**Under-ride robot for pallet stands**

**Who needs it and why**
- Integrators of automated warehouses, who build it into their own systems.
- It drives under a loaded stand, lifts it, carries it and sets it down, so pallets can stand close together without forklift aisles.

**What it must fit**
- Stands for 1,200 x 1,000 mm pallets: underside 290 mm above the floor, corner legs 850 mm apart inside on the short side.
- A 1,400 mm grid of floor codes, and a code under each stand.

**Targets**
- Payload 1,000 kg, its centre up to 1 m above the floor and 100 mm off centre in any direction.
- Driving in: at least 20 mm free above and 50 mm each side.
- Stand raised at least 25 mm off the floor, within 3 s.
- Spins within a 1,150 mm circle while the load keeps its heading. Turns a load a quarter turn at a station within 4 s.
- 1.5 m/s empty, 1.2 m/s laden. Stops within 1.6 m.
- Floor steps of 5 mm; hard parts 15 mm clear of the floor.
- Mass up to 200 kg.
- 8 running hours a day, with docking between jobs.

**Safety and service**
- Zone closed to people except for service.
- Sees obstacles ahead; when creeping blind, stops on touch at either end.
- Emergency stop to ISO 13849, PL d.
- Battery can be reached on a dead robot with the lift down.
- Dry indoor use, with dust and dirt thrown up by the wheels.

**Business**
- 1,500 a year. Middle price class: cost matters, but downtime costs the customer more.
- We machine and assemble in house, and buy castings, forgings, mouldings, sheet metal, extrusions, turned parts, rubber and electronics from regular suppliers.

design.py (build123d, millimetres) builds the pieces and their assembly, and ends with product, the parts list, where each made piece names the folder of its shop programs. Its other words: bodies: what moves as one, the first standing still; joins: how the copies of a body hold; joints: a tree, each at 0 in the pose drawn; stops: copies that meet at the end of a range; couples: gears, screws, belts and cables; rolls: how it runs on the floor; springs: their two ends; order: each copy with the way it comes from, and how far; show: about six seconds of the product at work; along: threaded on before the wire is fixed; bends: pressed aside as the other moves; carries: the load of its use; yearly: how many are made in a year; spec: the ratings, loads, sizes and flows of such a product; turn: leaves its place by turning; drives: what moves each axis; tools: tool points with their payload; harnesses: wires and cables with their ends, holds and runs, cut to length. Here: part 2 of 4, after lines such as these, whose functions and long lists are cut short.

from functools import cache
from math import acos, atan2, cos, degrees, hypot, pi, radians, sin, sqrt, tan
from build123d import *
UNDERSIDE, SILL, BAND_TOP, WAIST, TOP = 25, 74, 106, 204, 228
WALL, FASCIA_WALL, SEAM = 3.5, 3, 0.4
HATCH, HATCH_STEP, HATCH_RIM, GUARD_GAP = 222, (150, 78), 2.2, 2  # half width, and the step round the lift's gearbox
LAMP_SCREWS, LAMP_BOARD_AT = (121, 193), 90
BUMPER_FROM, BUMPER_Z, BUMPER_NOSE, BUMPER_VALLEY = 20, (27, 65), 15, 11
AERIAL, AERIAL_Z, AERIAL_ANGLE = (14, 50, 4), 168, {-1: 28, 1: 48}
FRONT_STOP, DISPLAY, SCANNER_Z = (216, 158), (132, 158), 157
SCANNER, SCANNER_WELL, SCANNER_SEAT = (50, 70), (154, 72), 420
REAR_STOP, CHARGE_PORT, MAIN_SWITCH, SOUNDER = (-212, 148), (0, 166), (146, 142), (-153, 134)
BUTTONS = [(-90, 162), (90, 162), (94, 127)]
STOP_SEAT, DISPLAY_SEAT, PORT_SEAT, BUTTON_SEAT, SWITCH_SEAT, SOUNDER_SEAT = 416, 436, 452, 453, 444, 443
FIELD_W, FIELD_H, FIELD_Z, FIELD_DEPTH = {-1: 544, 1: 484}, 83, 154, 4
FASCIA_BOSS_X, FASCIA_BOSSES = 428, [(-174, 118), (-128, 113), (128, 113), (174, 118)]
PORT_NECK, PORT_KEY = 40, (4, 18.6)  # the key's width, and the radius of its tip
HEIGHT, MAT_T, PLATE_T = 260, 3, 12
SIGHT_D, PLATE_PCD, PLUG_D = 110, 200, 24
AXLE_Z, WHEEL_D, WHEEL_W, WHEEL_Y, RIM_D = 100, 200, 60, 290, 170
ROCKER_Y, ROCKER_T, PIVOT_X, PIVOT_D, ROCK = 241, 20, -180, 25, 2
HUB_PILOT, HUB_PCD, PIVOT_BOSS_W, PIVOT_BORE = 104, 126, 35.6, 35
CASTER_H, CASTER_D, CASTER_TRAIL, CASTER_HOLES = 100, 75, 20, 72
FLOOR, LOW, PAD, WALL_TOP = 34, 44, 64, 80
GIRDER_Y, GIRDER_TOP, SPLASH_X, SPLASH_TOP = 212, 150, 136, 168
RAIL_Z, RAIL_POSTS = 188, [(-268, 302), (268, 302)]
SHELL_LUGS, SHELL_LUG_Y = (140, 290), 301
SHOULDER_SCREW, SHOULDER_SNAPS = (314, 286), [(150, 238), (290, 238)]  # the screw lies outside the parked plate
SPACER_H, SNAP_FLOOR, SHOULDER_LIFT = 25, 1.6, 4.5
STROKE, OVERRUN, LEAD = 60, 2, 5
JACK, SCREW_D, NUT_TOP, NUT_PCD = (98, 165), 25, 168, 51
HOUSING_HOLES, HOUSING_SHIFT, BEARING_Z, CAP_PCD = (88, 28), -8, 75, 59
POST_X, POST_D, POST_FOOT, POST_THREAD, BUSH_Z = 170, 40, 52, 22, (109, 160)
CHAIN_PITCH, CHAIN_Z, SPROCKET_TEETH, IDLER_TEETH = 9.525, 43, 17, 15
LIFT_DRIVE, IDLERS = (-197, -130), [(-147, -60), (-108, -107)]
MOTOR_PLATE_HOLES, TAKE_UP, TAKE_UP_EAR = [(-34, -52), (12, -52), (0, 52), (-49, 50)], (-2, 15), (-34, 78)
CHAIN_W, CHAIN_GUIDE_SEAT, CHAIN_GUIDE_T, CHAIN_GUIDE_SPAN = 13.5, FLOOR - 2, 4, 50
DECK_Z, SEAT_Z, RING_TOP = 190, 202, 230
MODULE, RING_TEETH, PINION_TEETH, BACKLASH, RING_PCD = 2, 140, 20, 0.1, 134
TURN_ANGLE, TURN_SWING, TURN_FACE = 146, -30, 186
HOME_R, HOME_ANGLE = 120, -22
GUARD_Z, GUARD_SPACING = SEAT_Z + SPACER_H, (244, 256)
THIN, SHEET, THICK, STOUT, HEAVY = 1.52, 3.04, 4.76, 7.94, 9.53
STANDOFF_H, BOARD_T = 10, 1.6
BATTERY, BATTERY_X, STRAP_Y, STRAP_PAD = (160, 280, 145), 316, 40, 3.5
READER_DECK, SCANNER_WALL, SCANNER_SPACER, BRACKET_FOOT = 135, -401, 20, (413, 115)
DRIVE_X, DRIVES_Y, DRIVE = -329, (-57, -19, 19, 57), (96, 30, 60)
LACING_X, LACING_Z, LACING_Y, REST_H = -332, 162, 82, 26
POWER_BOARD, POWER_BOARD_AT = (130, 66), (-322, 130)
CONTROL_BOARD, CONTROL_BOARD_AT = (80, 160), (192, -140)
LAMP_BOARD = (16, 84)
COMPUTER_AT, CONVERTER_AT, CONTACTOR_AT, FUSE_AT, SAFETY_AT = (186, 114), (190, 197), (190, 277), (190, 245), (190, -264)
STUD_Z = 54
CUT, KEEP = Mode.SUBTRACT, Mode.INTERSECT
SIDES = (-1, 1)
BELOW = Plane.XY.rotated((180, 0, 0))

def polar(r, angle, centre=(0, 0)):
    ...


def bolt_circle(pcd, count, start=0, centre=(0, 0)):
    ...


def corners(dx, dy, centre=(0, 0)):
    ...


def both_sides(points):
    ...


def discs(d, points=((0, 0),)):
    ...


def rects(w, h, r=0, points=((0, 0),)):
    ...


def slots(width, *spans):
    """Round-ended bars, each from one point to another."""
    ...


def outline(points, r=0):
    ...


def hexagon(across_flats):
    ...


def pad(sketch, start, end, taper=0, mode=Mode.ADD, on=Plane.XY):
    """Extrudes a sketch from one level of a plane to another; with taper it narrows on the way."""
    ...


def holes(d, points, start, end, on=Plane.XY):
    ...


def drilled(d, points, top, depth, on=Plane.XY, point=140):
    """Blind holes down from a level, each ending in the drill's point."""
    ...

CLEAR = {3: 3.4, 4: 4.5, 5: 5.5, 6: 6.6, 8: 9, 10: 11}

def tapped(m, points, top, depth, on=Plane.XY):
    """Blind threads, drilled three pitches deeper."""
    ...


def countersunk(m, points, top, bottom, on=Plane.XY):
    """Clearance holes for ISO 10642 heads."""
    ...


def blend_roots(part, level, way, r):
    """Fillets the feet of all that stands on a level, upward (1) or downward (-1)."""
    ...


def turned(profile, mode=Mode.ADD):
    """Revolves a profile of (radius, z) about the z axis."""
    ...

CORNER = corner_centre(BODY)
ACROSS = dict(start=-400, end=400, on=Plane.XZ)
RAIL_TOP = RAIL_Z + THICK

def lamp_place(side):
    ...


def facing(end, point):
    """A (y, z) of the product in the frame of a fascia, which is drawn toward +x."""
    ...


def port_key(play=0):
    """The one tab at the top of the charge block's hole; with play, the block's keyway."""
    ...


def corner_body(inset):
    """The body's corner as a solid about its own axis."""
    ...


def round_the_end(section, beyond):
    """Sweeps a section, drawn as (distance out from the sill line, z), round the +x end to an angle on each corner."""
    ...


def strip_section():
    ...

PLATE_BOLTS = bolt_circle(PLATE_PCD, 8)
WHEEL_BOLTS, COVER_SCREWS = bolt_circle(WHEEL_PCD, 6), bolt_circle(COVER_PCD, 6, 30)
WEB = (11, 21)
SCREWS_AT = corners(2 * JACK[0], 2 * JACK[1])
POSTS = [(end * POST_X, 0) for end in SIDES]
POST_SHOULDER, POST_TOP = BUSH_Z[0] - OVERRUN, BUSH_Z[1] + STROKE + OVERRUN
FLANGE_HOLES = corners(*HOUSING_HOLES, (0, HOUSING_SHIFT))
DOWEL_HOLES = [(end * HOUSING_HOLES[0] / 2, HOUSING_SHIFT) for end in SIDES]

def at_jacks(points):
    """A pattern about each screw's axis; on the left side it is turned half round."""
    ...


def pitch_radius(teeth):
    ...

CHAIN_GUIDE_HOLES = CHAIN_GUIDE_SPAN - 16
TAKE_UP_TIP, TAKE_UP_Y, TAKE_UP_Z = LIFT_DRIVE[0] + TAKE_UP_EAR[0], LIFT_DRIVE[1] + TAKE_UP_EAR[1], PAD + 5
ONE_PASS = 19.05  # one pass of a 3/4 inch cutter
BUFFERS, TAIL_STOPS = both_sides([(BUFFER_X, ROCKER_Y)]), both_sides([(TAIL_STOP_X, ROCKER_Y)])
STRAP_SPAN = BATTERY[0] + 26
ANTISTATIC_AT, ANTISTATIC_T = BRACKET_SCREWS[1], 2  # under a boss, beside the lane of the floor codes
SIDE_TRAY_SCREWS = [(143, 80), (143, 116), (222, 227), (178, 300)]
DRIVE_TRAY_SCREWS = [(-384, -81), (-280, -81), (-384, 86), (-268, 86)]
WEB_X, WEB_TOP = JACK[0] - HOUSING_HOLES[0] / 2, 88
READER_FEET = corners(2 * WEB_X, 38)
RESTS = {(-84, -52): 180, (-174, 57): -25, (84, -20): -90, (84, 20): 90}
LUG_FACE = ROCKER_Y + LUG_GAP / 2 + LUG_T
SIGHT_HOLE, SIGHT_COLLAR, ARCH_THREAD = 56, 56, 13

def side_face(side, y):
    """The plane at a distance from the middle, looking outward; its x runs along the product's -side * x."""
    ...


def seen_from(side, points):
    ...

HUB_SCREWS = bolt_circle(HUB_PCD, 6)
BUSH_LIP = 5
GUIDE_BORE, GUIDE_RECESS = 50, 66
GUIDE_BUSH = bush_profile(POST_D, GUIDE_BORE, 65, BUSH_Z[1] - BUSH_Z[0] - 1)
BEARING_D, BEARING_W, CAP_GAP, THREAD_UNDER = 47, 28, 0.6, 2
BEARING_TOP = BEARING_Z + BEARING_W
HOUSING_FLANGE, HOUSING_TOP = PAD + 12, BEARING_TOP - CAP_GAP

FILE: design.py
CAP_SCREWS = bolt_circle(CAP_PCD, 4, 45)
HOUSING_BOSS, HOUSING_FOOT = 72, (HOUSING_HOLES[0] + 17, HOUSING_HOLES[1] + 20)
SHAFT_HOLE = 41.5


def thrust_housing_casting(stock=0):
    with BuildPart() as part:
        pad(rects(*HOUSING_FOOT, 8, [(0, HOUSING_SHIFT)]), PAD - 3, HOUSING_FLANGE + stock, 2)
        pad(discs(HOUSING_BOSS + 5), PAD - 3, HOUSING_TOP + stock, 1.2)
        pad(discs(32), PAD - 3, HOUSING_TOP + stock, -2, CUT)
    return part.part


def make_thrust_housing():
    """A bridge over the sprocket that seats two 7204 bearings."""
    with BuildPart() as part:
        add(thrust_housing_casting())
        split(bisect_by=Plane.XY.offset(PAD))
        pad(discs(90) - discs(HOUSING_BOSS), HOUSING_FLANGE, HOUSING_TOP, mode=CUT)
        holes(BEARING_D, [(0, 0)], BEARING_Z, HOUSING_TOP)
        holes(SHAFT_HOLE, [(0, 0)], PAD, BEARING_Z)
        holes(CLEAR[8], FLANGE_HOLES, PAD, HOUSING_FLANGE)
        holes(6.02, DOWEL_HOLES, PAD, HOUSING_FLANGE)
        tapped(5, CAP_SCREWS, HOUSING_TOP, 10)
    return part.part


def make_bearing_cap():
    with BuildPart() as part:
        pad(discs(75) - discs(38), 0, THICK)
        countersunk(5, CAP_SCREWS, THICK, 0)
    return part.part


POST_R, POST_SEAT_R = POST_D / 2 - 0.03, POST_D / 2 + 0.025


def post_profile(stock=0):
    r, seat = POST_R + stock, POST_SEAT_R + stock
    return [(0, POST_TOP), (POST_R - 1, POST_TOP), (r, POST_TOP - 2 - 2 * stock), (r, POST_SHOULDER), (seat, POST_SHOULDER),
            (seat, POST_FOOT + 2 + 2 * stock), (POST_SEAT_R - 1, POST_FOOT), (0, POST_FOOT)]


def make_guide_post():
    """Pressed to the floor of its socket. The posts take the side forces; the four screws take the load and its tilting moments."""
    with BuildPart() as part:
        turned(post_profile())
        tapped(10, [(0, 0)], POST_TOP, POST_THREAD)
        tapped(10, [(0, 0)], -POST_FOOT, POST_THREAD, BELOW)
    return part.part


def make_guide_bush():
    with BuildPart() as part:
        turned(GUIDE_BUSH)
    return part.part


def make_stop_washer():
    with BuildPart() as part:
        pad(discs(50), 0, STOUT)
        countersunk(10, [(0, 0)], STOUT, 0)
    return part.part


LIFT_GEARBOX_SCREWS = bolt_circle(90, 4, 45)


def make_motor_plate():
    """Carries the lift's gear motor. A screw against its ear pushes it along its slots, from a chain path of 157.6 pitches to one of 160.6:
    a new chain has 1.7% of take-up, and 1.3% more with a pair of links out."""
    (ear_x, ear_y), (slack, tight) = TAKE_UP_EAR, TAKE_UP
    with BuildPart() as part:
        pad(outline([(-50, -64), (42, -64), (42, 45), (28, 65), (ear_x, 65), (ear_x, ear_y + 10), (-65, ear_y + 10), (-65, 25), (-50, 0)], 4), 0, HEAVY)
        holes(60.4, [(0, 0)], 0, HEAVY)
        pad(slots(9.6, *[((x + slack, y), (x + tight, y)) for x, y in MOTOR_PLATE_HOLES]), 0, HEAVY, mode=CUT)
        countersunk(6, LIFT_GEARBOX_SCREWS, 0, -HEAVY, BELOW)
    return part.part


def make_chain_guide():
    """A trough that carries a span of the chain clear of the casting; its ends are ramped, and its screws lie 1 mm under the wear face."""
    half, top = CHAIN_GUIDE_SPAN / 2, CHAIN_GUIDE_T
    screws = bolt_circle(CHAIN_GUIDE_HOLES, 2)
    with BuildPart() as part:
        pad(slots(ONE_PASS - 0.35, ((-half, 0), (half, 0))), 0, top, 1)
        for end in SIDES:
            pad(outline([(end * (half + 1), top), (end * (half + 11), top), (end * (half + 11), top - 2)]), mode=CUT, **ACROSS)
            cheek = [(-half + 1, 8.8), (half - 1, 8.8), (half - 1, 7.2), (half - 9, 5.8), (9 - half, 5.8), (1 - half, 7.2)]
            pad(outline([(x, end * y) for x, y in cheek], 0.6), top, top + 12, 1)
        pad(discs(9.2, screws), top, top - 1, 3, CUT)
        countersunk(4, screws, top - 1, 0)
    return part.part


IDLER_W, IDLER_WASHER = 10, 3
IDLER_STUD = [(4.1, 11.8), (5.5, 11.8), (6, 11.3), (6, 2), (8, 2), (8, 0), (4.1, 0)]  # seat for a 6201 bearing


def make_idler_stud():
    with BuildPart() as part:
        turned(IDLER_STUD)
    return part.part


PINION_AT = polar(MODULE * (RING_TEETH + PINION_TEETH) / 2, TURN_ANGLE)
NUT_HOLES = [polar(NUT_PCD / 2, a) for a in (-45, 0, 45, 135, 180, 225)]  # DIN 69051 form B, hole pattern 1
NUT_SCREWS = at_jacks(NUT_HOLES)
RING_SCREWS = bolt_circle(RING_PCD, 8, 22.5)
TURN_GEARBOX_SCREWS = bolt_circle(52, 4, TURN_SWING, PINION_AT)
GUARD_SPACERS = corners(*GUARD_SPACING)
RING_PILOT, PLATE_PILOT, RIB_Z, NUT_BOSS = 116, 172, 172, 68
BEAM_X, BEAM_Z, SIDE_BEAM_Z, HEAD_WELLS = 76, 135, 156, {5: 5, 6: 9}
# For machining it is screwed down through its deck, then through four feet
FRAME_CLAMPS, FRAME_FEET, FOOT_WELL = corners(70, 250), corners(2 * BEAM_X, 210), (14, 8)


def lift_frame_casting(stock=0):
    """A deck with a hub under the ring, and four beams from nut to nut."""
    gearbox = Pos(*PINION_AT) * Rot(Z=TURN_SWING)
    with BuildSketch() as deck:
        add(rects(2 * JACK[0] + 78, 2 * JACK[1] + 78, 39))
        add(slots(90, POSTS))
        add(gearbox * rects(76, 76, 10))
    with BuildPart() as part:
        pad(deck.sketch, SEAT_Z + 3, DECK_Z, 2)
        pad(discs(164), DECK_Z, RIB_Z, 2)
        for x, y in SCREWS_AT + POSTS:
            pad(slots(22, (polar(70, degrees(atan2(y, x))), (x, y))), DECK_Z, RIB_Z + 1, 3)
        pad(discs(NUT_BOSS, SCREWS_AT), DECK_Z, NUT_TOP - stock, 2)
        pad(discs(80, POSTS), DECK_Z, BUSH_Z[0] - stock, 1.2)
        pad(gearbox * rects(66, 66, 6), DECK_Z, TURN_FACE - stock, 2)
        blend_roots(part, DECK_Z, -1, 2)
        for side in SIDES:
            x, y = side * BEAM_X, side * JACK[1]
            pad(slots(16, ((x, 48 - JACK[1]), (x, JACK[1] - 48))), DECK_Z, BEAM_Z, 1.5)
            pad(slots(18, ((x, 15 - JACK[1]), (x, JACK[1] - 15))), DECK_Z, RIB_Z - 1, 2)
            pad(slots(16, ((48 - JACK[0], y), (JACK[0] - 48, y))), DECK_Z, SIDE_BEAM_Z, 1.5)
            pad(slots(18, ((-JACK[0], y), (JACK[0], y))), DECK_Z, RIB_Z - 1, 2)
        pad(discs(22, FRAME_FEET), DECK_Z, BUSH_Z[0] - stock, 1.2)
        pad(discs(RING_PILOT - 10), SEAT_Z + 3, RIB_Z, -2, CUT)
        pad(discs(SCREW_D + 5, SCREWS_AT), SEAT_Z + 3, NUT_TOP - stock, -2, CUT)
        pad(discs(GUIDE_BORE - 10, POSTS), SEAT_Z + 3, BUSH_Z[0] - stock, -1.2, CUT)
    return part.part


def make_lift_frame():
    with BuildPart() as part:
        add(lift_frame_casting())
        split(bisect_by=Plane.XY.offset(SEAT_Z), keep=Keep.BOTTOM)
        holes(RING_PILOT, [(0, 0)], SEAT_Z, RIB_Z)
        holes(GUIDE_BORE, POSTS, SEAT_Z, BUSH_Z[0])
        holes(GUIDE_RECESS, POSTS, SEAT_Z, BUSH_Z[1] - BUSH_LIP)
        holes(CLEAR[6], NUT_SCREWS + FRAME_CLAMPS, SEAT_Z, NUT_TOP)
        holes(11, NUT_SCREWS, SEAT_Z, SEAT_Z - HEAD_WELLS[6])
        holes(CLEAR[8], FRAME_FEET, SEAT_Z, BUSH_Z[0])
        drilled(FOOT_WELL[0], FRAME_FEET, SEAT_Z, FOOT_WELL[1], point=118)
        tapped(8, RING_SCREWS, SEAT_Z, 18)
        tapped(5, GUARD_SPACERS, SEAT_Z, 10)
        holes(32, [PINION_AT], SEAT_Z, TURN_FACE)
        holes(40, [PINION_AT], TURN_FACE + 4, TURN_FACE)
        holes(CLEAR[5], TURN_GEARBOX_SCREWS, SEAT_Z, TURN_FACE)
        holes(10, TURN_GEARBOX_SCREWS, SEAT_Z, SEAT_Z - HEAD_WELLS[5])
        holes(12, [polar(HOME_R, HOME_ANGLE)], SEAT_Z, DECK_Z)
    return part.part


def gear_outline(teeth):
    """Involute teeth of 20 degrees, the first centred on +x."""
    pitch_r = MODULE * teeth / 2
    base, root, tip = pitch_r * cos(radians(20)), pitch_r - 1.25 * MODULE, pitch_r + MODULE

    def half(r):
        roll = acos(min(base / r, 1))
        return degrees((pi * MODULE / 2 - BACKLASH) / (2 * pitch_r) + tan(radians(20)) - radians(20) - tan(roll) + roll)

    flank = (max(base, root), pitch_r, tip)
    with BuildLine() as tooth:
        for side in SIDES:
            ThreePointArc(*[polar(r, side * half(r)) for r in flank])
            if base > root:
                Line(polar(root, side * half(root)), polar(base, side * half(base)))
        Line(polar(tip, -half(tip)), polar(tip, half(tip)))
        Line(polar(root, half(root)), polar(root, 360 / teeth - half(root)))
    return Face(Wire([edge.rotate(Axis.Z, 360 * k / teeth) for k in range(teeth) for edge in tooth.edges()]))


TEETH_Z, PINION_FOOT, PINION_SEAT = (SEAT_Z + 3, SEAT_Z + 21), TURN_FACE + 5, TURN_FACE + 31
PINION_KEYWAY = (5, 9.3)  # DIN 6885 for a 14 mm shaft


def pinion_profile(stock=0):
    tip, bore, top = MODULE * (PINION_TEETH / 2 + 1), 7 - stock, TEETH_Z[1] + 1
    return [(11, top), (tip, top), (tip, TEETH_Z[0]), (14, TEETH_Z[0]), (14, PINION_FOOT), (bore + 0.5, PINION_FOOT),
            (bore, PINION_FOOT + 0.5), (bore, PINION_SEAT), (11, PINION_SEAT)]


def keyway(width, reach, start, end):
    pad(rects(reach, width, 0, [(reach / 2, 0)]), start, end, mode=CUT)


def make_pinion():
    with BuildPart() as part:
        turned(pinion_profile())
        pad(gear_outline(PINION_TEETH), PINION_FOOT, RING_TOP, mode=KEEP)
        keyway(*PINION_KEYWAY, PINION_FOOT, PINION_SEAT)
    return part.part


# ---------------------------------------------------------------- sheet metal

def folded(path, t, start, end, on=Plane.XZ):
    """A strip with square bends of inner radius t. The path is its underside; the metal lies to the left of it."""
    ways = [(Vector(b) - Vector(a)).normalized() for a, b in zip(path, path[1:])]
    lefts = [Vector(-way.Y, way.X) * t for way in ways]
    shifts = [lefts[0], *(a + b for a, b in zip(lefts, lefts[1:])), lefts[-1]]
    upper = [(x + shift.X, y + shift.Y) for (x, y), shift in zip(path, shifts)]
    with BuildSketch() as section:
        add(outline(path + upper[::-1]))
        for k in range(1, len(path) - 1):
            inner, outer = (upper[k], path[k]) if ways[k - 1].cross(ways[k]).Z > 0 else (path[k], upper[k])
            for point, r in ((inner, t), (outer, 2 * t)):
                fillet(section.vertices().sort_by_distance(point)[0], r)
    pad(section.sketch, start, end, on=on)


def hat(foot, leg, height):
    """The path of a top hat: half width over the feet, half width inside, height inside."""
    return [(-foot, 0), (-leg, 0), (-leg, height), (leg, height), (leg, 0), (foot, 0)]


def tie_slots(points, along_x=True):
    """Pairs of slots for cable ties."""
    if along_x:
        return rects(6, 5, 1, [(x, y + side * 6) for x, y in points for side in SIDES])
    return rects(5, 6, 1, [(x + side * 6, y) for x, y in points for side in SIDES])


def make_gear_guard():
    """Covers the gears and rises with the lift. Its skirt steps round the lift's gearbox at full depth, and never leaves the hatch."""
    half, x, y = (v - GUARD_GAP - THIN for v in (HATCH, *HATCH_STEP))
    drop, wide = STROKE + 4, half - 2 * THIN
    with BuildPart() as part:
        folded([(0, 0), (half, 0), (half, -drop)], THIN, -wide, wide)
        folded([(0, 0), (half, 0), (half, -drop)], THIN, -wide, wide, Plane.YZ)
        folded([(-half, -drop), (-half, 0), (0, 0)], THIN, -wide, y - THIN)
        folded([(-half, -drop), (-half, 0), (0, 0)], THIN, 2 * THIN - x, wide, Plane.YZ)
        folded([(-x, -drop), (-x, 0), (0, 0)], THIN, y + 0.5, wide)
        folded([(-x - THIN - 1, -y), (-half, -y), (-half, 0)], THIN, -drop, -2 * THIN, Plane.XY)
        holes(236, [(0, 0)], 0, THIN)
        holes(54, POSTS, 0, THIN)
        holes(SCREW_D + 5, SCREWS_AT, 0, THIN)
        holes(CLEAR[5], GUARD_SPACERS, 0, THIN)
    return part.part


RAIL_TIES = [(-275, 268), (-190, 268), (-50, 238), (50, 238), (190, 268), (275, 268)]
RAIL_THREADS = [(end * x, y) for end in SIDES for x, y in (*[(x, SHELL_LUG_Y) for x in SHELL_LUGS], SHOULDER_SCREW, *SHOULDER_SNAPS)]


def make_side_rail():
    with BuildPart() as part:
        half = [(304, 224), (304, 272), (322, 280), (322, 311), (96, 311), (80, 254)]
        pad(outline(half + [(-x, y) for x, y in half[::-1]], 5), 0, THICK)
        holes(CLEAR[6], RAIL_POSTS, 0, THICK)
        holes(4, RAIL_THREADS, 0, THICK)
        pad(tie_slots(RAIL_TIES), 0, THICK, mode=CUT)
    return part.part


RAIL_POST_AF = 15.875


def make_rail_post():
    with BuildPart() as part:
        pad(hexagon(RAIL_POST_AF), 0, RAIL_Z - PAD)
        tapped(6, [(0, 0)], RAIL_Z - PAD, 14)
        tapped(6, [(0, 0)], 0, 14, BELOW)
    return part.part


FASCIA_TIES = [(y, 98) for y in (-150, -100, -30, 30, 100, 150)]  # low enough for the lift motor to pass over the harness


def make_fascia_bracket():
    back = FASCIA_BOSS_X
    with BuildPart() as part:
        for y in (-BRACKET_FOOT[1], BRACKET_FOOT[1]):
            folded([(BRACKET_FOOT[0] - 6.5, PAD), (back, PAD), (back, 98)], SHEET, y - 26, y + 26)
        web = [(184, 85), (184, 125), (164, 125), (160, 120), (96, 120), (88, 113)]
        pad(outline(web + [(-y, z) for y, z in web[::-1]], 2), back - SHEET, back, on=Plane.YZ)
        holes(CLEAR[5], both_sides([BRACKET_FOOT]), PAD, PAD + SHEET)
        holes(4.8, FASCIA_BOSSES, back - SHEET, back, Plane.YZ)
        pad(tie_slots(FASCIA_TIES), back - SHEET, back, mode=CUT, on=Plane.YZ)
    return part.part


READER_EARS = [(-29, -16), (29, 16)]
READER_THREADS, BRIDGE_TIE = corners(58, 32), (40, 0)


def make_reader_bridge():
    with BuildPart() as part:
        pad(rects(2 * WEB_X + 17, 55, 6), 0, THICK)
        holes(CLEAR[5], READER_FEET, 0, THICK)
        holes(4, READER_THREADS, 0, THICK)
        pad(tie_slots([BRIDGE_TIE], False), 0, THICK, mode=CUT)
    return part.part


def make_reader_seal():
    """Closes the floor's hole; its lip is stretched over the lens tube."""
    with BuildPart() as part:
        pad(discs(SIGHT_HOLE + 14) - discs(41), 0, MAT_T)
    return part.part


REST_WAIST = 27


def make_cable_rest():
    """The cables are tied to its waist."""
    with BuildPart() as part:
        folded([(-10, 0), (14, 0), (14, REST_H - THIN), (35, REST_H - THIN)], THIN, -9, 9)
        holes(CLEAR[5], [(0, 0)], 0, THIN)
        pad(rects(6, 8, 1, both_sides([(REST_WAIST, 9)])), REST_H - THIN, REST_H, mode=CUT)
    return part.part


def board_holes(size, centre=(0, 0)):
    return corners(size[0] - 10, size[1] - 10, centre) + [
        (centre[0], centre[1] + s * (size[1] / 2 - 5)) if size[0] > size[1] else (centre[0] + s * (size[0] / 2 - 5), centre[1]) for s in SIDES]


DRIVE_SCREWS = [(DRIVE_X + end * (DRIVE[0] / 2 + 6), y) for y in DRIVES_Y for end in SIDES]
SCANNER_SCREWS = corners(34, 16, (0, SCANNER_Z - 15))
LACING_SCREWS = [(LACING_X + side * 14, LACING_Y + 10) for side in SIDES]


def make_drive_tray():
    """Carries the four servo drives and the power board; its upright holds the scanner."""
    with BuildPart() as part:
        pad(outline([(-392, -89), (-269, -89), (-269, -54), (-252, -54), (-252, 164), (-392, 164)], 4), LOW, LOW + THICK)
        pad(rects(22, 72, 2, [(SCANNER_WALL, 0)]), LOW, LOW + THICK, mode=CUT)
        folded([(SCANNER_WALL, SCANNER_Z + 2), (SCANNER_WALL, LOW), (-380, LOW)], THICK, -30, 30)
        holes(CLEAR[5], DRIVE_TRAY_SCREWS, LOW, LOW + THICK)
        holes(4, DRIVE_SCREWS + LACING_SCREWS, LOW, LOW + THICK)
        holes(4.2, board_holes(POWER_BOARD, POWER_BOARD_AT), LOW, LOW + THICK)
        holes(5, SCANNER_SCREWS, SCANNER_WALL, SCANNER_WALL + THICK, Plane.YZ)
    return part.part


def make_lacing_bar():
    """Reaches over the drives, with a finger for each motor's leads to be tied to."""
    floor = LOW + THICK
    with BuildPart() as part:
        folded([(-72, LACING_Z - THIN), (LACING_Y - 4, LACING_Z - THIN), (LACING_Y - 4, floor + 12)], THIN, LACING_X - 6, LACING_X + 6, Plane.YZ)
        folded([(LACING_Y - 4, floor + 20), (LACING_Y - 4, floor), (LACING_Y + 15, floor)], THIN, LACING_X - 20, LACING_X + 20, Plane.YZ)
        pad(rects(20, 8, 0, [(LACING_X + 10, y) for y in DRIVES_Y]), LACING_Z - THIN, LACING_Z)
        pad(rects(5, 14, 1.5, [(LACING_X + 20, y) for y in DRIVES_Y]), LACING_Z - THIN, LACING_Z)
        holes(CLEAR[4], LACING_SCREWS, floor, floor + THIN)
    return part.part


SENSOR_WALL, LIMIT_SENSORS = 49, [(POST_X, BUSH_Z[0] + 4), (POST_X, BUSH_Z[0] + STROKE - 4)]
TIE_WALL, SENSOR_TIE, SPEED_TIE = 118, (-112, 140), (-116, 121)

# Units on the side trays: their place, and their two ears
UNIT_EARS = {COMPUTER_AT: [(0, -52), (0, 52)], CONVERTER_AT: [(-41, 0), (41, 0)],
             CONTACTOR_AT: [(-31, 0), (31, 0)], FUSE_AT: [(-29, 0), (29, 0)], SAFETY_AT: [(-41, 0), (41, 0)]}
UNIT_SCREWS = [(at[0] + x, at[1] + y) for at, ears in UNIT_EARS.items() for x, y in ears if at != SAFETY_AT]

SAFETY_SCREWS = [(SAFETY_AT[0] + x, SAFETY_AT[1] + y) for x, y in UNIT_EARS[SAFETY_AT]]
SIDE_TRAY = [(135, 57), (233, 57), (233, 150), (238, 160), (238, 308), (143, 308), (143, 186), (154, 186), (154, 128), (135, 128)]


def make_control_tray():
    """Carries both controllers. One upright holds the sensors that switch 4 mm before the ends of the stroke, the other sensor leads."""
    with BuildPart() as part:
        pad(outline([(x, -max(y, SENSOR_WALL + 13)) for x, y in SIDE_TRAY], 2), PAD, PAD + THICK)
        folded([(-70, PAD), (-SENSOR_WALL, PAD), (-SENSOR_WALL, 178)], THICK, POST_X - 15, POST_X + 15, Plane.YZ)
        folded([(TIE_WALL, SENSOR_TIE[1] + 10), (TIE_WALL, PAD), (140, PAD)], THICK, -SENSOR_TIE[0] - 13, -SENSOR_TIE[0] + 13)
        holes(CLEAR[5], [(x, -y) for x, y in SIDE_TRAY_SCREWS], PAD, PAD + THICK)
        holes(4.2, board_holes(CONTROL_BOARD, CONTROL_BOARD_AT), PAD, PAD + THICK)
        holes(4, SAFETY_SCREWS, PAD, PAD + THICK)
        holes(12.4, LIMIT_SENSORS, SENSOR_WALL, SENSOR_WALL + THICK, Plane.XZ)
        pad(tie_slots([SENSOR_TIE], False) + tie_slots([SPEED_TIE]), TIE_WALL, TIE_WALL + THICK, mode=CUT, on=Plane.YZ)
    return part.part


def make_switchgear_tray():
    with BuildPart() as part:
        pad(outline(SIDE_TRAY, 2), 0, THICK)
        holes(CLEAR[5], SIDE_TRAY_SCREWS, 0, THICK)
        holes(4, UNIT_SCREWS, 0, THICK)
    return part.part


STUD_PITCH = 30
BUS_SPAN = CONTACTOR_AT[1] - FUSE_AT[1]


def make_bus_bar():
    with BuildPart() as part:
        pad(rects(BUS_SPAN + 16, 16, 4), 0, THIN)
        holes(CLEAR[5], [(end * BUS_SPAN / 2, 0) for end in SIDES], 0, THIN)
    return part.part


def make_battery_tray():
    half = BATTERY[1] / 2 + 0.5 + THIN
    with BuildPart() as part:
        folded([(-half, 26), (-half, 0), (half, 0), (half, 26)], THIN, -BATTERY[0] / 2, BATTERY[0] / 2, Plane.YZ)
        pad(rects(STRAP_SPAN + 18, 30, 4, both_sides([(0, STRAP_Y)])), 0, THIN)
        holes(CLEAR[6], corners(STRAP_SPAN, 2 * STRAP_Y), 0, THIN)
    return part.part


def make_battery_strap():
    """Its inner foot is a fork that slides from under a collar screw, so that only the outer screw, behind the plate, is undone."""
    with BuildPart() as part:
        folded(hat(STRAP_SPAN / 2 + 9, BATTERY[0] / 2 + 0.5, BATTERY[2] + STRAP_PAD), THIN, -13, 13)
        holes(CLEAR[6], [(STRAP_SPAN / 2, 0)], 0, THIN)
        pad(slots(8.6, ((-STRAP_SPAN / 2, 0), (-STRAP_SPAN, 0))), 0, THIN, mode=CUT)
    return part.part


# ---------------------------------------------------------------- charge port, reader ring and boards

CONTACTS = [(side * 8, 0) for side in SIDES]
PORT_FLOOR, PORT_BACK, BARRIER_END = -6, -10, -24
COLLAR_AF, COLLAR_H, CONTACT_L = 11.112, 2, 17  # 7/16 inch hexagon bar
FLATS_FACING = Rot(Z=30)
PORT_BLOCK = [(19, 3.5), (23, 3.5), (23.9, 2.5), (24, 0), (PORT_NECK / 2, 0), (PORT_NECK / 2 - 0.1, PORT_BACK + 1), (PORT_NECK / 2 - 1, PORT_BACK),
              (0, PORT_BACK), (0, PORT_FLOOR), (16.7, PORT_FLOOR), (16.9, 1)]
CONTACT_PIN = [(0, 3), (4, 3), (5, 2), (5, 0), (5, -COLLAR_H), (2.5, -COLLAR_H), (2.5, 0.7 - CONTACT_L), (1.8, -CONTACT_L), (0, -CONTACT_L)]


def make_charge_block():
    """Insulating socket with a lead-in cone and an M40 x 1.5 neck with one keyway; z = 0 on the fascia. A barrier parts the poles behind it."""
    with BuildPart() as part:
        turned(PORT_BLOCK)
        pad(port_key(0.1), 0, PORT_BACK, -0.6, CUT)
        pad(rects(2.4, 30, 1), PORT_BACK, BARRIER_END, 1)
        for centre in CONTACTS:
            pad(Pos(*centre) * FLATS_FACING * hexagon(COLLAR_AF + 0.25), PORT_FLOOR, PORT_FLOOR - COLLAR_H, 1, CUT)
        holes(5.2, CONTACTS, PORT_FLOOR, PORT_BACK)
    return part.part


def make_charge_contact():
    """An M5 stud with a hexagon collar against turning: one nut holds it in the block, a second clamps the ring terminal on the first."""
    with BuildPart() as part:
        turned(CONTACT_PIN)
        pad(hexagon(COLLAR_AF), 0, -COLLAR_H)
    return part.part


def make_reader_ring():
    with BuildPart() as part:
        pad(discs(44) - discs(34), 0, 2)
    return part.part


def circuit_board(size, screws, d=3.2):
    with BuildPart() as part:
        pad(rects(*size), 0, BOARD_T)
        holes(d, screws, 0, BOARD_T)
    return part.part


LAMP_BOARD_HOLES = [(0, z - sum(LAMP_SCREWS) / 2) for z in LAMP_SCREWS]
POWER_INLETS, POWER_OUTLETS = {"+48V": (-50, 16), "GND": (-50, -12)}, [(17 * k - 32, -14) for k in range(4)]
FUSE_ROW = 5.5

# The control board's sockets: reference, place, angle, nets from pin 1 on
NODE = ["+24V", "GND", "CANH", "CANL"]
STOP_FIELD = ["SCAN_A", "SCAN_B", "FIELD_A", "FIELD_B"]
DRIVE_BUS = ["24V_BRAKE", "GND", "CANH", "CANL", "STO_A", "STO_B", "RUN", "RELEASE"]
CONTROL_SOCKETS = {
    "service": ("J1", (-20, 14), 90, ["COIL_P", "COIL_N", "TEST_A", "MIRROR", *NODE]),
    "battery": ("J2", (33, -20), 90, ["WAKE", "WAKE_RET", "CANH", "CANL"]),
    "rear": ("J3", (20, -39), 0, ["LINK_A", "STOP_A", "LINK_B", "STOP_B", "EDGE_R", "EDGE_R_RET", "START", "GND", "RESET", "+24V", "RELEASE", "24V_BRAKE",
                                  "WAKE", "WAKE_RET", "+24V", "LAMP_L", "+24V", "LAMP_R", "+24V", "SOUNDER"]),
    "front": ("J4", (-18, -55), 0, ["TEST_A", "LINK_A", "TEST_B", "LINK_B", "EDGE_F", "EDGE_F_RET"]),
    "scanner": ("J5", (16, -68), 0, NODE + STOP_FIELD),
    "display": ("J6", (3, -55), 0, NODE),
    "drives": ("J7", (25, -54), 0, DRIVE_BUS),
    "low": ("J8", (-20, 36), 0, ["+24V", "GND", "LOW"]),
    "high": ("J9", (-4, 36), 0, ["+24V", "GND", "HIGH"]),
    "home": ("J10", (12, 36), 0, ["+24V", "GND", "HOME"]),
    "safety": ("J12", (-15, -68), 0, ["TEST_A", "TEST_B", "STOP_A", "STOP_B", "EDGE_F", "EDGE_F_RET", "EDGE_R", "EDGE_R_RET", "RESET", "MIRROR", "COIL_P",
                                     "RUN", "STO_A", "STO_B", *NODE, *STOP_FIELD]),
    "supply": ("J13", (-32, 18), 90, ["24V_IN", "GND"]),
}


def make_control_board():
    return circuit_board(CONTROL_BOARD, board_holes(CONTROL_BOARD))


def make_power_board():
    with BuildPart() as part:
        add(circuit_board(POWER_BOARD, board_holes(POWER_BOARD)))
        holes(2.4, [(x, FUSE_ROW) for x, _ in POWER_OUTLETS], 0, BOARD_T)
    return part.part


def make_lamp_board():
    return circuit_board(LAMP_BOARD, LAMP_BOARD_HOLES)


# ---------------------------------------------------------------- bought units

def stack(*steps, bore=0):
    """Cylinders on the z axis, each (diameter, from, to)."""
    with BuildPart() as part:
        for d, start, end in steps:
            pad(discs(d), start, end)
        if bore:
            holes(bore, [(0, 0)], -300, 300)
    return part.part


# Servo motors by frame size: pilot, bolt circle, screw, shaft, length with brake and encoder
SERVO = {80: (70, 90, 6, 19, 135), 60: (50, 70, 5, 14, 115)}
SERVO_FLANGE, SERVO_KEY, SERVO_SHAFT_L, GLAND_H = 8, {80: 6, 60: 5}, {80: 35, 60: 30}, 4
# Glands of the power lead, the encoder lead and a wheel's safe speed lead: the face that they stand on, and their places
GLANDS = {"wheel": (BELOW.offset(SERVO[80][4]), [(0, -16), (0, 16), (0, 0)]), "lift": (Plane.XZ.offset(40), [(18, -115), (2, -115)]),
          "turn": (Plane.XZ.offset(30), [(-8, -60), (-8, -40)])}


def servo_screws(frame):
    return bolt_circle(SERVO[frame][1], 4, 45)


def servo_case(frame, axis):
    """Flange face on z = 0, body below; a gland for each lead."""
    pilot, pcd, m, shaft, length = SERVO[frame]
    with BuildPart() as part:
        pad(rects(frame, frame, 7), 0, -length)
        pad(rects(24, 24, 5, bolt_circle(pcd + 17, 4, 45)), -SERVO_FLANGE, -length, mode=CUT)
        pad(discs(pilot - 0.04), 0, 3)
        holes(CLEAR[m], servo_screws(frame), 0, -SERVO_FLANGE)
        holes(shaft + 0.1, [(0, 0)], 3, 30 - length)
        holes(frame / 2 + 1, [(0, 0)], -14, 54 - length)
        pad(discs(13, GLANDS[axis][1]), 0, GLAND_H, on=GLANDS[axis][0])
    return part.part


def servo_rotor(frame):
    shaft, length = SERVO[frame][3:]
    with BuildPart() as part:
        add(stack((shaft, SERVO_SHAFT_L[frame], 31 - length), (frame / 2, -14.1, 54.1 - length)))
        add(Pos(shaft / 2, 0, 8) * shaft_key(SERVO_KEY[frame], 20))
    return part.part


def motor_socket(frame, on):
    """A reducer's input side: pilot recess, threads, and the room for its input hub."""
    pilot, _, m, shaft, _ = SERVO[frame]
    holes(pilot, [(0, 0)], 0, -4, on)
    holes(m, servo_screws(frame), 0, -14, on)
    holes(shaft + 8, [(0, 0)], 0, -6, on)
    holes(2 * shaft + 0.1, [(0, 0)], -5.9, -INPUT_DEPTH[frame] - 1, on)


INPUT_DEPTH = {80: 52, 60: 42}


def reducer_input(frame):
    """Keyed hub with the first pinion; z = 0 at the motor's flange, +z into the reducer."""
    shaft, end = SERVO[frame][3], SERVO_SHAFT_L[frame] + 1
    with BuildPart() as part:
        pad(discs(2 * shaft), 6, INPUT_DEPTH[frame])
        holes(shaft, [(0, 0)], 6, end)
        keyway(SERVO_KEY[frame], shaft / 2 + 0.46 * SERVO_KEY[frame], 6, end)
    return part.part


HUB_FACE = ROCKER_Y + ROCKER_T / 2 - WHEEL_Y
HUB_MOTOR = HUB_FACE - ROCKER_T - 4


def make_hub_case():
    with BuildPart() as part:
        add(stack((HUB_PILOT - 0.04, HUB_MOTOR, HUB_FACE), (142, HUB_FACE, -18), (128, -18, 3)))
        motor_socket(80, Plane.XY.offset(HUB_MOTOR).rotated((180, 0, 0)))
        holes(100.1, [(0, 0)], -16.1, 3)
        holes(8, HUB_SCREWS, HUB_FACE, HUB_FACE + 14)
    return part.part


def make_hub_output():
    with BuildPart() as part:
        add(stack((100, -16, WEB[0]), (39.96, WEB[0], WEB[0] + 7)))
        holes(38.2, [(0, 0)], -16, -10.8)
        holes(8, WHEEL_BOLTS, WEB[0], WEB[0] - 14)
    return part.part


# Right-angle gearboxes by frame size: pilot, screws, height of the input axis, distance to the motor's flange
ANGLE_BOX = {80: (60, LIFT_GEARBOX_SCREWS, 6, 72, 70), 60: (40, bolt_circle(52, 4), 5, 70, 55)}


def gearbox_input(frame):
    """Where the motor's flange lies on a right-angle gearbox whose output points along +z."""
    _, _, _, drop, reach = ANGLE_BOX[frame]
    return Pos(-reach, 0, -drop) * Rot(Y=90)


def angle_case(frame):
    pilot, screws, m, drop, reach = ANGLE_BOX[frame]
    with BuildPart() as part:
        pad(rects(frame, frame, 5), 0, -drop - frame / 2)
        pad(rects(frame - 1, frame - 1, 5, [(0, -drop)]), 0, -reach, on=Plane.YZ)
        pad(discs(pilot - 0.04), 0, 3)
        holes(m, screws, 0, -14)
        motor_socket(frame, Plane(gearbox_input(frame) * Rot(X=180)))
        holes(2 * (reach - INPUT_DEPTH[frame]) - 0.9, [(0, 0)], 3, -drop - 20)
    return part.part


def key_seat(shaft, width, start, end):
    """DIN 6885 seat on the +x side of a shaft."""
    pad(slots(width, ((0, start + width / 2), (0, end - width / 2))), shaft / 2 - 0.6 * width, shaft, mode=CUT, on=Plane.YZ)


def shaft_key(width, length):
    with BuildPart() as part:
        pad(slots(width, ((0, width / 2), (0, length - width / 2))), -0.6 * width, 0.4 * width, on=Plane.YZ)
    return part.part


def angle_output(frame, shaft, collar, end, key, key_length):
    _, _, _, drop, reach = ANGLE_BOX[frame]
    with BuildPart() as part:
        add(stack((2 * (reach - INPUT_DEPTH[frame]) - 1, -drop - 19.9, collar), (shaft, collar, end)))
        key_seat(shaft, key, collar + 2, collar + 2 + key_length)
        holes(5, [(0, 0)], end, end - 12)
    return part.part


TOOTH_W, TOOTH_TIP = 5.3, 1.75  # ISO 606 sprockets for chain 06B-1
SPROCKET_Z = (CHAIN_Z - TOOTH_W / 2, CHAIN_Z - TOOTH_W / 2 + 28)
SET_SCREW_Z, LIFT_FACE = 16, PAD + HEAVY


def make_ball_screw():
    with BuildPart() as part:
        add(stack((15, *SPROCKET_Z), (20, SPROCKET_Z[1], BEARING_TOP), (27, BEARING_TOP, BEARING_TOP + 6),
                  (SCREW_D, BEARING_TOP + 6, NUT_TOP + STROKE + 1)))
        key_seat(15, 5, SPROCKET_Z[0] + 4, SPROCKET_Z[1] - 2)
    return part.part


def make_ball_nut():
    """DIN 69051 form B, 25 x 5, with four circuits."""
    with BuildPart() as part:
        pad(discs(62) & rects(70, 48), 0, -10)
        pad(discs(40), -10, -51)
        holes(SCREW_D + 0.1, [(0, 0)], 0, -51)
        holes(6, NUT_HOLES, 0, -10)
    return part.part


def make_locknut():
    with BuildPart() as part:
        add(stack((32, 0, -6), bore=20))
        pad(rects(4, 4, 0, bolt_circle(32, 4)), 0, -6, mode=CUT)
    return part.part


def sprocket_outline(teeth):
    d = 2 * pitch_radius(teeth)
    return discs(d + 2 * TOOTH_TIP) - discs(6.4, bolt_circle(d, teeth)) - discs(8.6, bolt_circle(d + 3.4, teeth))


def sprocket(bore, key):
    length = SPROCKET_Z[1] - SPROCKET_Z[0]
    with BuildPart() as part:
        pad(sprocket_outline(SPROCKET_TEETH), 0, TOOTH_W)
        pad(discs(40), TOOTH_W, length)
        holes(bore + 0.02, [(0, 0)], 0, length)
        keyway(key, bore / 2 + 0.46 * key, 0, length)
        holes(5, [(0, SET_SCREW_Z)], 0, 20, Plane.XZ)
    return part.part


def make_idler_sprocket():
    """With its bearing's outer ring, about the middle of the chain."""
    with BuildPart() as part:
        pad(sprocket_outline(IDLER_TEETH), -TOOTH_W / 2, TOOTH_W / 2)
        pad(discs(36), -IDLER_W / 2, IDLER_W / 2)
        holes(18.6, [(0, 0)], -IDLER_W, IDLER_W)
    return part.part


def chain_line(out):
    """The chain's way anticlockwise, some way out from its pitch line; the idlers lead it round the drive sprocket."""
    r, back = pitch_radius(SPROCKET_TEETH) + out, out - pitch_radius(IDLER_TEETH)
    wheels = [*[(SCREWS_AT[k], r) for k in (0, 2, 3, 1)], (IDLERS[0], back), (LIFT_DRIVE, r), (IDLERS[1], back)]
    pairs = list(zip(wheels, wheels[1:] + wheels[:1]))
    normals = [degrees(atan2(b[1] - a[1], b[0] - a[0]) - acos((ra - rb) / hypot(b[0] - a[0], b[1] - a[1]))) for (a, ra), (b, rb) in pairs]
    with BuildSketch() as sketch:
        with BuildLine():
            for k, ((a, ra), (b, rb)) in enumerate(pairs):
                span = Line(polar(ra, normals[k], a), polar(rb, normals[k], b))
                TangentArc(span @ 1, polar(rb, normals[(k + 1) % len(pairs)], b), tangent=span % 1)
        make_face()
    return sketch.sketch


def make_chain():
    with BuildPart() as part:  # the room of its plates and pins, without the rollers
        pad(chain_line(4.1) - chain_line(-4.1), CHAIN_Z - CHAIN_W / 2, CHAIN_Z + CHAIN_W / 2)
        pad(chain_line(TOOTH_TIP) - chain_line(-5), CHAIN_Z - 2.9, CHAIN_Z + 2.9, mode=CUT)
        holes(2 * (pitch_radius(IDLER_TEETH) + TOOTH_TIP), IDLERS, CHAIN_Z - 2.9, CHAIN_Z + 2.9)
    return part.part


def make_ring_inner():
    with BuildPart() as part:
        bore, pilot, top = SIGHT_D / 2, RING_PILOT / 2 - 0.02, RING_TOP - 3
        turned([(bore, SEAT_Z - 3), (pilot, SEAT_Z - 3), (pilot, SEAT_Z), (79, SEAT_Z), (79, SEAT_Z + 9), (84, SEAT_Z + 14),
                (79, SEAT_Z + 19), (79, top), (bore, top)])
        holes(CLEAR[8], RING_SCREWS, SEAT_Z, top)
        holes(14, RING_SCREWS, top - 9, top)
    return part.part


def make_ring_outer():
    with BuildPart() as part:
        pad(gear_outline(RING_TEETH), *TEETH_Z)
        add(stack((230, TEETH_Z[1], RING_TOP), (PLATE_PILOT - 0.1, RING_TOP, RING_TOP + 2.5)))
        turned([(0, SEAT_Z), (79.1, SEAT_Z), (79.1, SEAT_Z + 9), (84.1, SEAT_Z + 14), (79.1, SEAT_Z + 19), (79.1, HEIGHT), (0, HEIGHT)], CUT)
        holes(10, PLATE_BOLTS, RING_TOP, RING_TOP - 18)
        holes(22, [polar(HOME_R, HOME_ANGLE)], TEETH_Z[0], TEETH_Z[0] + 10)
    return part.part


CASTER_PLATE_T = 6


def make_caster_top():
    """Casters are drawn standing on the floor, about their swivel axis."""
    under = CASTER_H - CASTER_PLATE_T
    with BuildPart() as part:
        pad(rects(90, 90, 9), under, CASTER_H)
        add(stack((30, under, under - 8), (44, under - 8, under - 12)))
        holes(CLEAR[8], corners(CASTER_HOLES, CASTER_HOLES), under, CASTER_H)
    return part.part


def make_caster_fork():
    under, axle = CASTER_H - CASTER_PLATE_T, (CASTER_TRAIL, CASTER_D / 2)
    with BuildPart() as part:
        pad(discs(72), under - 0.1, under - 16)
        pad(outline([(-28, under - 15), (34, under - 15), (CASTER_TRAIL + 14, 24), (CASTER_TRAIL - 12, 24)], 4), -6, 6, on=Plane.XZ)
        holes(30.1, [(0, 0)], under, under - 8)
        holes(44.1, [(0, 0)], under - 7.9, under - 12.1)
        holes(15.1, [axle], -6, 6, Plane.XZ)
    return part.part


def make_caster_wheels():
    with BuildPart() as part:
        for side in SIDES:
            pad(discs(CASTER_D), side * 6.2, side * 27)
        fillet(part.edges().filter_by(GeomType.CIRCLE), 3)
        pad(discs(15), -28, 28)
    return part.part


BATTERY_SOCKETS = {"main": (-10, 1, 100), "charge": (48, 1, 115), "manager": (-45, -1, 100)}


def make_battery():
    with BuildPart() as part:
        pad(rects(*BATTERY[:2]), 0, BATTERY[2])
        fillet(part.edges(), 3)
        pad(rects(100, 26, 10), BATTERY[2], BATTERY[2] - 14, mode=CUT)
        pad(rects(102, 8), BATTERY[2], BATTERY[2] - 4)
        for x, side, z in BATTERY_SOCKETS.values():
            pad(rects(40, 20, 2, seen_from(side, [(x, z)])), 0, 4, on=side_face(side, BATTERY[1] / 2))
    return part.part


def make_strap_pad():
    """As squeezed, from 5 thick."""
    with BuildPart() as part:
        pad(rects(150, 25), 0, STRAP_PAD)
    return part.part


def make_antistatic_strap():
    """As it trails on the floor, about its screw, which joins its eyelet to a bare thread of the chassis."""
    line = [(-10, UNDERSIDE), (10, UNDERSIDE), (45, ANTISTATIC_T)]
    with BuildPart() as part:
        pad(outline(line + [(x, z - ANTISTATIC_T) for x, z in line[::-1]]), -10, 10, on=Plane.XZ)
        holes(CLEAR[5], [(0, 0)], 0, UNDERSIDE)
    return part.part


EAR_T = 3


def boxed_unit(size, ears):
    """A case standing on z = 0, with two ears for M4 screws."""
    pad(rects(size[0], size[1], 3), 0, size[2])
    pad(slots(11, ears), 0, EAR_T)
    holes(CLEAR[4], ears, 0, EAR_T)


DRIVE_SOCKETS = {"encoder": -41, "motor": -27, "dc": 11, "in": 27, "out": 41}
SOCKET_H = 3


def make_servo_drive():
    with BuildPart() as part:
        boxed_unit(DRIVE, [(end * (DRIVE[0] / 2 + 6), 0) for end in SIDES])
        pad(rects(11, 23, 1, [(x, 0) for x in DRIVE_SOCKETS.values()]), DRIVE[2], DRIVE[2] + SOCKET_H)
        pad(rects(4, 6, 0, [(8 * k, DRIVE[1] / 2) for k in range(-5, 6)]), 6, DRIVE[2], mode=CUT)
    return part.part


COMPUTER, COMPUTER_SOCKETS = (64, 92, 32), {"floor": (-18, -34), "load": (-18, -10), "link": (-18, 26)}
AERIAL_SOCKETS = [(6, 36), (23, 36)]  # SMA


def make_computer():
    with BuildPart() as part:
        boxed_unit(COMPUTER, UNIT_EARS[COMPUTER_AT])
        pad(rects(9, 20, 1, list(COMPUTER_SOCKETS.values())), COMPUTER[2], COMPUTER[2] + SOCKET_H)
        pad(rects(36, 3, 0, [(14, 7 * k) for k in range(-3, 4)]), COMPUTER[2], COMPUTER[2] - 5, mode=CUT)
        pad(discs(6.35, AERIAL_SOCKETS), COMPUTER[2], COMPUTER[2] + SOCKET_H)
    return part.part


def make_aerial():
    """An upright dipole as stuck inside a fascia's corner, about the corner's axis."""
    with BuildPart() as part:
        pad(rects(*AERIAL[:2], 3, [(0, AERIAL_Z)]), 85, 120, on=Plane.YZ)
        add(corner_body(FASCIA_WALL), mode=KEEP)
        add(corner_body(FASCIA_WALL + AERIAL[2]), mode=CUT)
    return part.part


SAFETY, SAFETY_SOCKETS = (72, 60, 32), {"inputs": (10, 16), "outputs": (10, -16)}
SPEED_SOCKETS = {"left": (-27, 2), "right": (-27, -18)}


def make_safety_controller():
    with BuildPart() as part:
        boxed_unit(SAFETY, UNIT_EARS[SAFETY_AT])
        pad(rects(45, 10, 1, list(SAFETY_SOCKETS.values())), SAFETY[2], SAFETY[2] + SOCKET_H)
        pad(rects(11, 14, 1, list(SPEED_SOCKETS.values())), SAFETY[2], SAFETY[2] + SOCKET_H)
    return part.part


CONVERTER, CONVERTER_SOCKETS = (72, 46, 32), {"out": (-22, 0), "in": (18, 0)}


def make_converter():
    with BuildPart() as part:
        boxed_unit(CONVERTER, UNIT_EARS[CONVERTER_AT])
        pad(rects(12, 19, 1, list(CONVERTER_SOCKETS.values())), CONVERTER[2], CONVERTER[2] + SOCKET_H)
    return part.part


STUDS = [(end * STUD_PITCH / 2, 0) for end in SIDES]


def studded_unit(size, at):
    with BuildPart() as part:
        boxed_unit((*size, STUD_Z), UNIT_EARS[at])
        pad(discs(5, STUDS), STUD_Z, STUD_Z + 11)
    return part.part


FUSE_TAB = (0, -7)


def make_main_fuse():
    """Between its studs stands the converter's blade fuse."""
    with BuildPart() as part:
        add(studded_unit((46, 22), FUSE_AT))
        pad(rects(4, 11, 1, [(0, 4)]), STUD_Z, STUD_Z + 9)
    return part.part


def make_stud_cap():
    with BuildPart() as part:
        pad(discs(12), 1, 13)
        pad(hexagon(7.9), 1, 11.5, mode=CUT)
    return part.part


READER_H = 80


def make_reader():
    """Camera with decoder, lens tube and ring light."""
    with BuildPart() as part:
        boxed_unit((46, 46, 34), READER_EARS)
        pad(discs(44), 34, READER_H)
        pad(discs(33), READER_H, READER_H - 6, 40, CUT)
        pad(rects(9, 16, 1, [(0, 22)]), 23, 23 + SOCKET_H, on=Plane.YZ)
    return part.part


def make_scanner():
    """Its back lies on x = 0, and it looks along -x from the head; the lead leaves downward from a boss between the spacers."""
    size, height = SCANNER
    with BuildPart() as part:
        pad(rects(size, size, 4, [(-size / 2, 0)]) & rects(2 * size, size, 14), -height / 2, 0)
        pad(discs(size - 2, [(-size / 2, 0)]), 0, height / 2, 6)
        fillet(part.edges().group_by(Axis.Z)[-1], 3)
        pad(rects(16, 14, 2, [(0, -13)]), 0, SCANNER_SPACER - 2, on=Plane.YZ)
        holes(4, [(y, z - SCANNER_Z) for y, z in SCANNER_SCREWS], 0, -9, Plane.YZ)
    return part.part


def make_stop_button():
    """Panel parts stand on z = 0, with their bodies below."""
    with BuildPart() as part:
        add(stack((22, -32, 0), (29, 0, 5), (18, 5, 11), (38, 11, 22)))
        fillet(part.edges().group_by(Axis.Z)[-1], 6)
    return part.part


def make_push_button():
    with BuildPart() as part:
        turned([(0, 2), (6, 2), (6, 1.2), (6.8, 1.2), (6.8, 2), (8, 2), (9.5, 0.6), (9.5, 0), (8, 0), (8, -22), (0, -22)])
    return part.part


def make_sounder():
    with BuildPart() as part:
        add(stack((16, -16, 0), (20, 0, 3)))
        holes(2, [(0, 0), *bolt_circle(10, 6)], 3, 1)
    return part.part


def hex_nut(d, across_flats, height):
    with BuildPart() as part:
        pad(hexagon(across_flats) - discs(d), 0, height)
    return part.part


def snap_in_case(bezel, body):
    """A bezel on a case that snaps into the fascia by a barb at each end."""
    pad(rects(*bezel[:2], 1.5), 0, bezel[2])
    pad(rects(*body[:2], 1), 0, -body[2])
    for side in SIDES:
        y, back = side * body[1] / 2, -FASCIA_WALL - 0.05
        pad(outline([(y, back), (y + side * 0.8, back), (y, back - 5)]), -3, 3, on=Plane.YZ)


def make_display():
    with BuildPart() as part:
        snap_in_case((84, 54, 3), (78, 48, 14))
        pad(rects(72, 44), 3, 2.5, mode=CUT)
    return part.part


def make_main_switch():
    with BuildPart() as part:
        snap_in_case((15, 21, 2), (12.7, 19, 11))
        pad(outline([(-8, 2), (8, 2), (8, 5), (-8, 3)]), -5, 5, on=Plane.YZ)
    return part.part


def make_switch_strip():
    with BuildPart() as part:
        round_the_end(strip_section(), 88 - BUMPER_FROM)
    return part.part


SPACERS = {4: (7, 6), 5: (8, 8)}  # by thread: across flats, length of the stud


def spacer(m, height):
    across_flats, stud = SPACERS[m]
    with BuildPart() as part:
        pad(hexagon(across_flats), 0, height)
        pad(discs(m), 0, -stud)
        holes(m, [(0, 0)], height, height - 2.5 * m)
    return part.part


def make_warning_label():
    """Lies on a shoulder's flat top, between the parked plate and the bevel."""
    with BuildPart() as part:
        pad(rects(36, 72, 3), 0, 0.3)
    return part.part


def make_snap_post():
    """Its slit head is ramped both ways, for a 4 mm hole in a 1.6 mm panel."""
    (across_flats, stud), neck = SPACERS[4], SPACER_H + SNAP_FLOOR
    with BuildPart() as part:
        pad(hexagon(across_flats), 0, SPACER_H)
        turned([(0, -stud), (2, -stud), (2, neck), (2.45, neck + 0.5), (1.5, neck + 2.2), (0, neck + 2.2)])
        pad(rects(10, 1.4), SPACER_H - 8, neck + 3, mode=CUT)
    return part.part


def make_collar_screw():
    """DIN 923 M6 x 2; z = 0 under the collar."""
    with BuildPart() as part:
        add(stack((6, -9, 0), (8, 0, 2), (13, 2, 5.1)))
        pad(rects(14, 1.6), 3.5, 5.1, mode=CUT)
    return part.part


# Head diameter and key size by thread
CAP_HEADS = {3: (5.5, 2.5), 4: (7, 3), 5: (8.5, 4), 6: (10, 5), 8: (13, 6), 10: (16, 8)}
BUTTON_HEADS = {3: (5.7, 2), 4: (7.6, 2.5), 5: (9.5, 3), 6: (10.5, 4), 8: (14, 5), 10: (17.5, 6)}
HEXAGON_HEADS = {6: (10, 4)}  # across flats, height


@cache
def screw(name):
    """A standard screw, its bearing face on z = 0 and its shank below."""
    standard, size = name.split()
    d, length = map(float, size.lstrip("M").split("x"))
    r = d / 2
    shank = [(r, 0.12 * d - length), (0.38 * d, -length), (0, -length)]
    if standard == "ISO4017":
        with BuildPart() as part:
            turned([(0, 0), (r, 0), *shank])
            pad(hexagon(HEXAGON_HEADS[d][0]), 0, HEXAGON_HEADS[d][1])
        return part.part
    if standard == "ISO4762":
        (head, key), top = CAP_HEADS[d], d
        crest = [(0.45 * head, top), (head / 2, 0.9 * top), (head / 2, 0), (r, 0)]
    elif standard == "ISO10642":
        key, top = BUTTON_HEADS[d][1], 0
        crest = [(1.12 * d, 0), (r, -0.62 * d)]
    elif standard == "TAPPING":
        key, top = 0.6 * d, 0.83 * d
        crest, shank = [(0.62 * d, top), (0.95 * d, 0.48 * d), (0.95 * d, 0), (r, 0)], [(r, 0.8 * d - length), (0.1 * d, -length), (0, -length)]
    elif standard == "ISO4026":
        key, top, crest = r, 0, [(r, 0)]
    else:
        (head, key), top = BUTTON_HEADS[d], 0.55 * d
        crest = [(0.33 * head, top), (0.45 * head, 0.45 * top), (head / 2, 0.15 * top), (head / 2, 0), (r, 0)]
    with BuildPart() as part:
        turned([(0, top), *crest, *shank])
        pad(hexagon(key), top, top - 0.45 * d, mode=CUT)
    return part.part


# ---------------------------------------------------------------- places

FLIP, ABOUT = Rot(X=180), Rot(Z=180)
ENDS = [ABOUT, Location()]
WHEELS = [Rot(Z=90 + 90 * side) * Pos(0, -WHEEL_Y, AXLE_Z) * Rot(X=90) for side in SIDES]
WHEEL_MOTORS = [wheel * Pos(Z=HUB_MOTOR) for wheel in WHEELS]
ROCKERS = [Pos(0, side * ROCKER_Y, AXLE_Z) * Rot(X=90) for side in SIDES]
SPRING_FEET, SPRING_HEADS = [Pos(x, y, AXLE_Z) for x, y in TAIL_STOPS], [Pos(x, y, GIRDER_TOP) * FLIP for x, y in TAIL_STOPS]
LIFT_GEARBOX, TURN_GEARBOX = Pos(*LIFT_DRIVE, LIFT_FACE) * FLIP, Pos(*PINION_AT, TURN_FACE) * Rot(Z=TURN_SWING)
LIFT_MOTOR, TURN_MOTOR = LIFT_GEARBOX * gearbox_input(80), TURN_GEARBOX * gearbox_input(60)
PINION_ANGLE = (TURN_ANGLE * (1 + RING_TEETH / PINION_TEETH) + 180 / PINION_TEETH) % 360  # its teeth in the ring's gaps
PINION_TURN = Pos(*PINION_AT) * Rot(Z=PINION_ANGLE)
READERS = [Pos(Z=READER_DECK - THICK) * FLIP, Pos(Z=READER_DECK)]
LAMP_BOARDS = [lamp_place(side) * Plane.YZ.offset(LAMP_BOARD_AT - BOARD_T).location * Pos(0, sum(LAMP_SCREWS) / 2) for side in SIDES]
TRAY_TOP = PAD + THICK


def at(points, z, on=Location(), turn=Location()):
    return [on * Pos(x, y, z) * turn for x, y in points]


def on_lug(side, points, out=0):
    return at(seen_from(side, points), out, side_face(side, LUG_FACE).location)


def on_fascia(end, points, seat):
    return at([facing(end, p) for p in points], seat, ENDS[end > 0] * Plane.YZ.location)


def behind(places):
    return [place * Pos(Z=-FASCIA_WALL) for place in places]


STOP_BUTTONS = on_fascia(-1, [FRONT_STOP], STOP_SEAT) + on_fascia(1, [REAR_STOP], STOP_SEAT)
PUSH_BUTTONS, SOUNDERS = on_fascia(1, BUTTONS, BUTTON_SEAT), on_fascia(1, [SOUNDER], SOUNDER_SEAT)
PORT = on_fascia(1, [CHARGE_PORT], PORT_SEAT)[0]
SENSOR_TIP, SENSOR_L = SENSOR_WALL - 7, 35
SENSORS = at(LIMIT_SENSORS, SENSOR_TIP, Plane.XZ.location) + at([polar(HOME_R, HOME_ANGLE)], SEAT_Z, turn=FLIP)
SENSOR_NUTS = [p for y in (0, THICK + 4) for p in at(LIMIT_SENSORS, SENSOR_WALL + y, Plane.XZ.location)] + at([polar(HOME_R, HOME_ANGLE)], DECK_Z)
# The bus bar lies on the forward studs, the ring terminals on the aft ones
STUD_FACES = [Pos(unit[0] + x, unit[1], TRAY_TOP + STUD_Z + THIN * (x < 0)) for unit in (CONTACTOR_AT, FUSE_AT) for x, _ in STUDS]
NUT_H, LUG_THICK = 4.7, 0.8
CONTACT_NUTS = [at(CONTACTS, PORT_BACK - 1 - k * (NUT_H + LUG_THICK), PORT, FLIP) for k in (0, 1)]
STUD_NUTS = [face * Pos(Z=LUG_THICK * (k % 2)) for k, face in enumerate(STUD_FACES)]
CABLE_RESTS = [Pos(x, y, PAD) * Rot(Z=angle) for (x, y), angle in RESTS.items()]
GIRDER_TIES = [Pos(Z=GIRDER_TOP + STOUT) * FLIP, Pos(Z=GIRDER_TOP)]
TAKE_UP_AXIS = Pos(0, TAKE_UP_Y, TAKE_UP_Z) * Plane.YZ.location
SHOULDER_SPACERS = [p for end in ENDS for p in at(both_sides([SHOULDER_SCREW]), RAIL_TOP, end)]
SNAP_POSTS = [p for end in ENDS for p in at(both_sides(SHOULDER_SNAPS), RAIL_TOP, end)]
# Both aerials are on the right, outside the plate; the front one is on the back of the sunk field
AERIALS = [ENDS[end > 0] * Pos(CORNER[0], end * CORNER[1]) * Rot(Z=end * angle) * Pos(-FIELD_DEPTH * (end < 0), 0) for end, angle in AERIAL_ANGLE.items()]
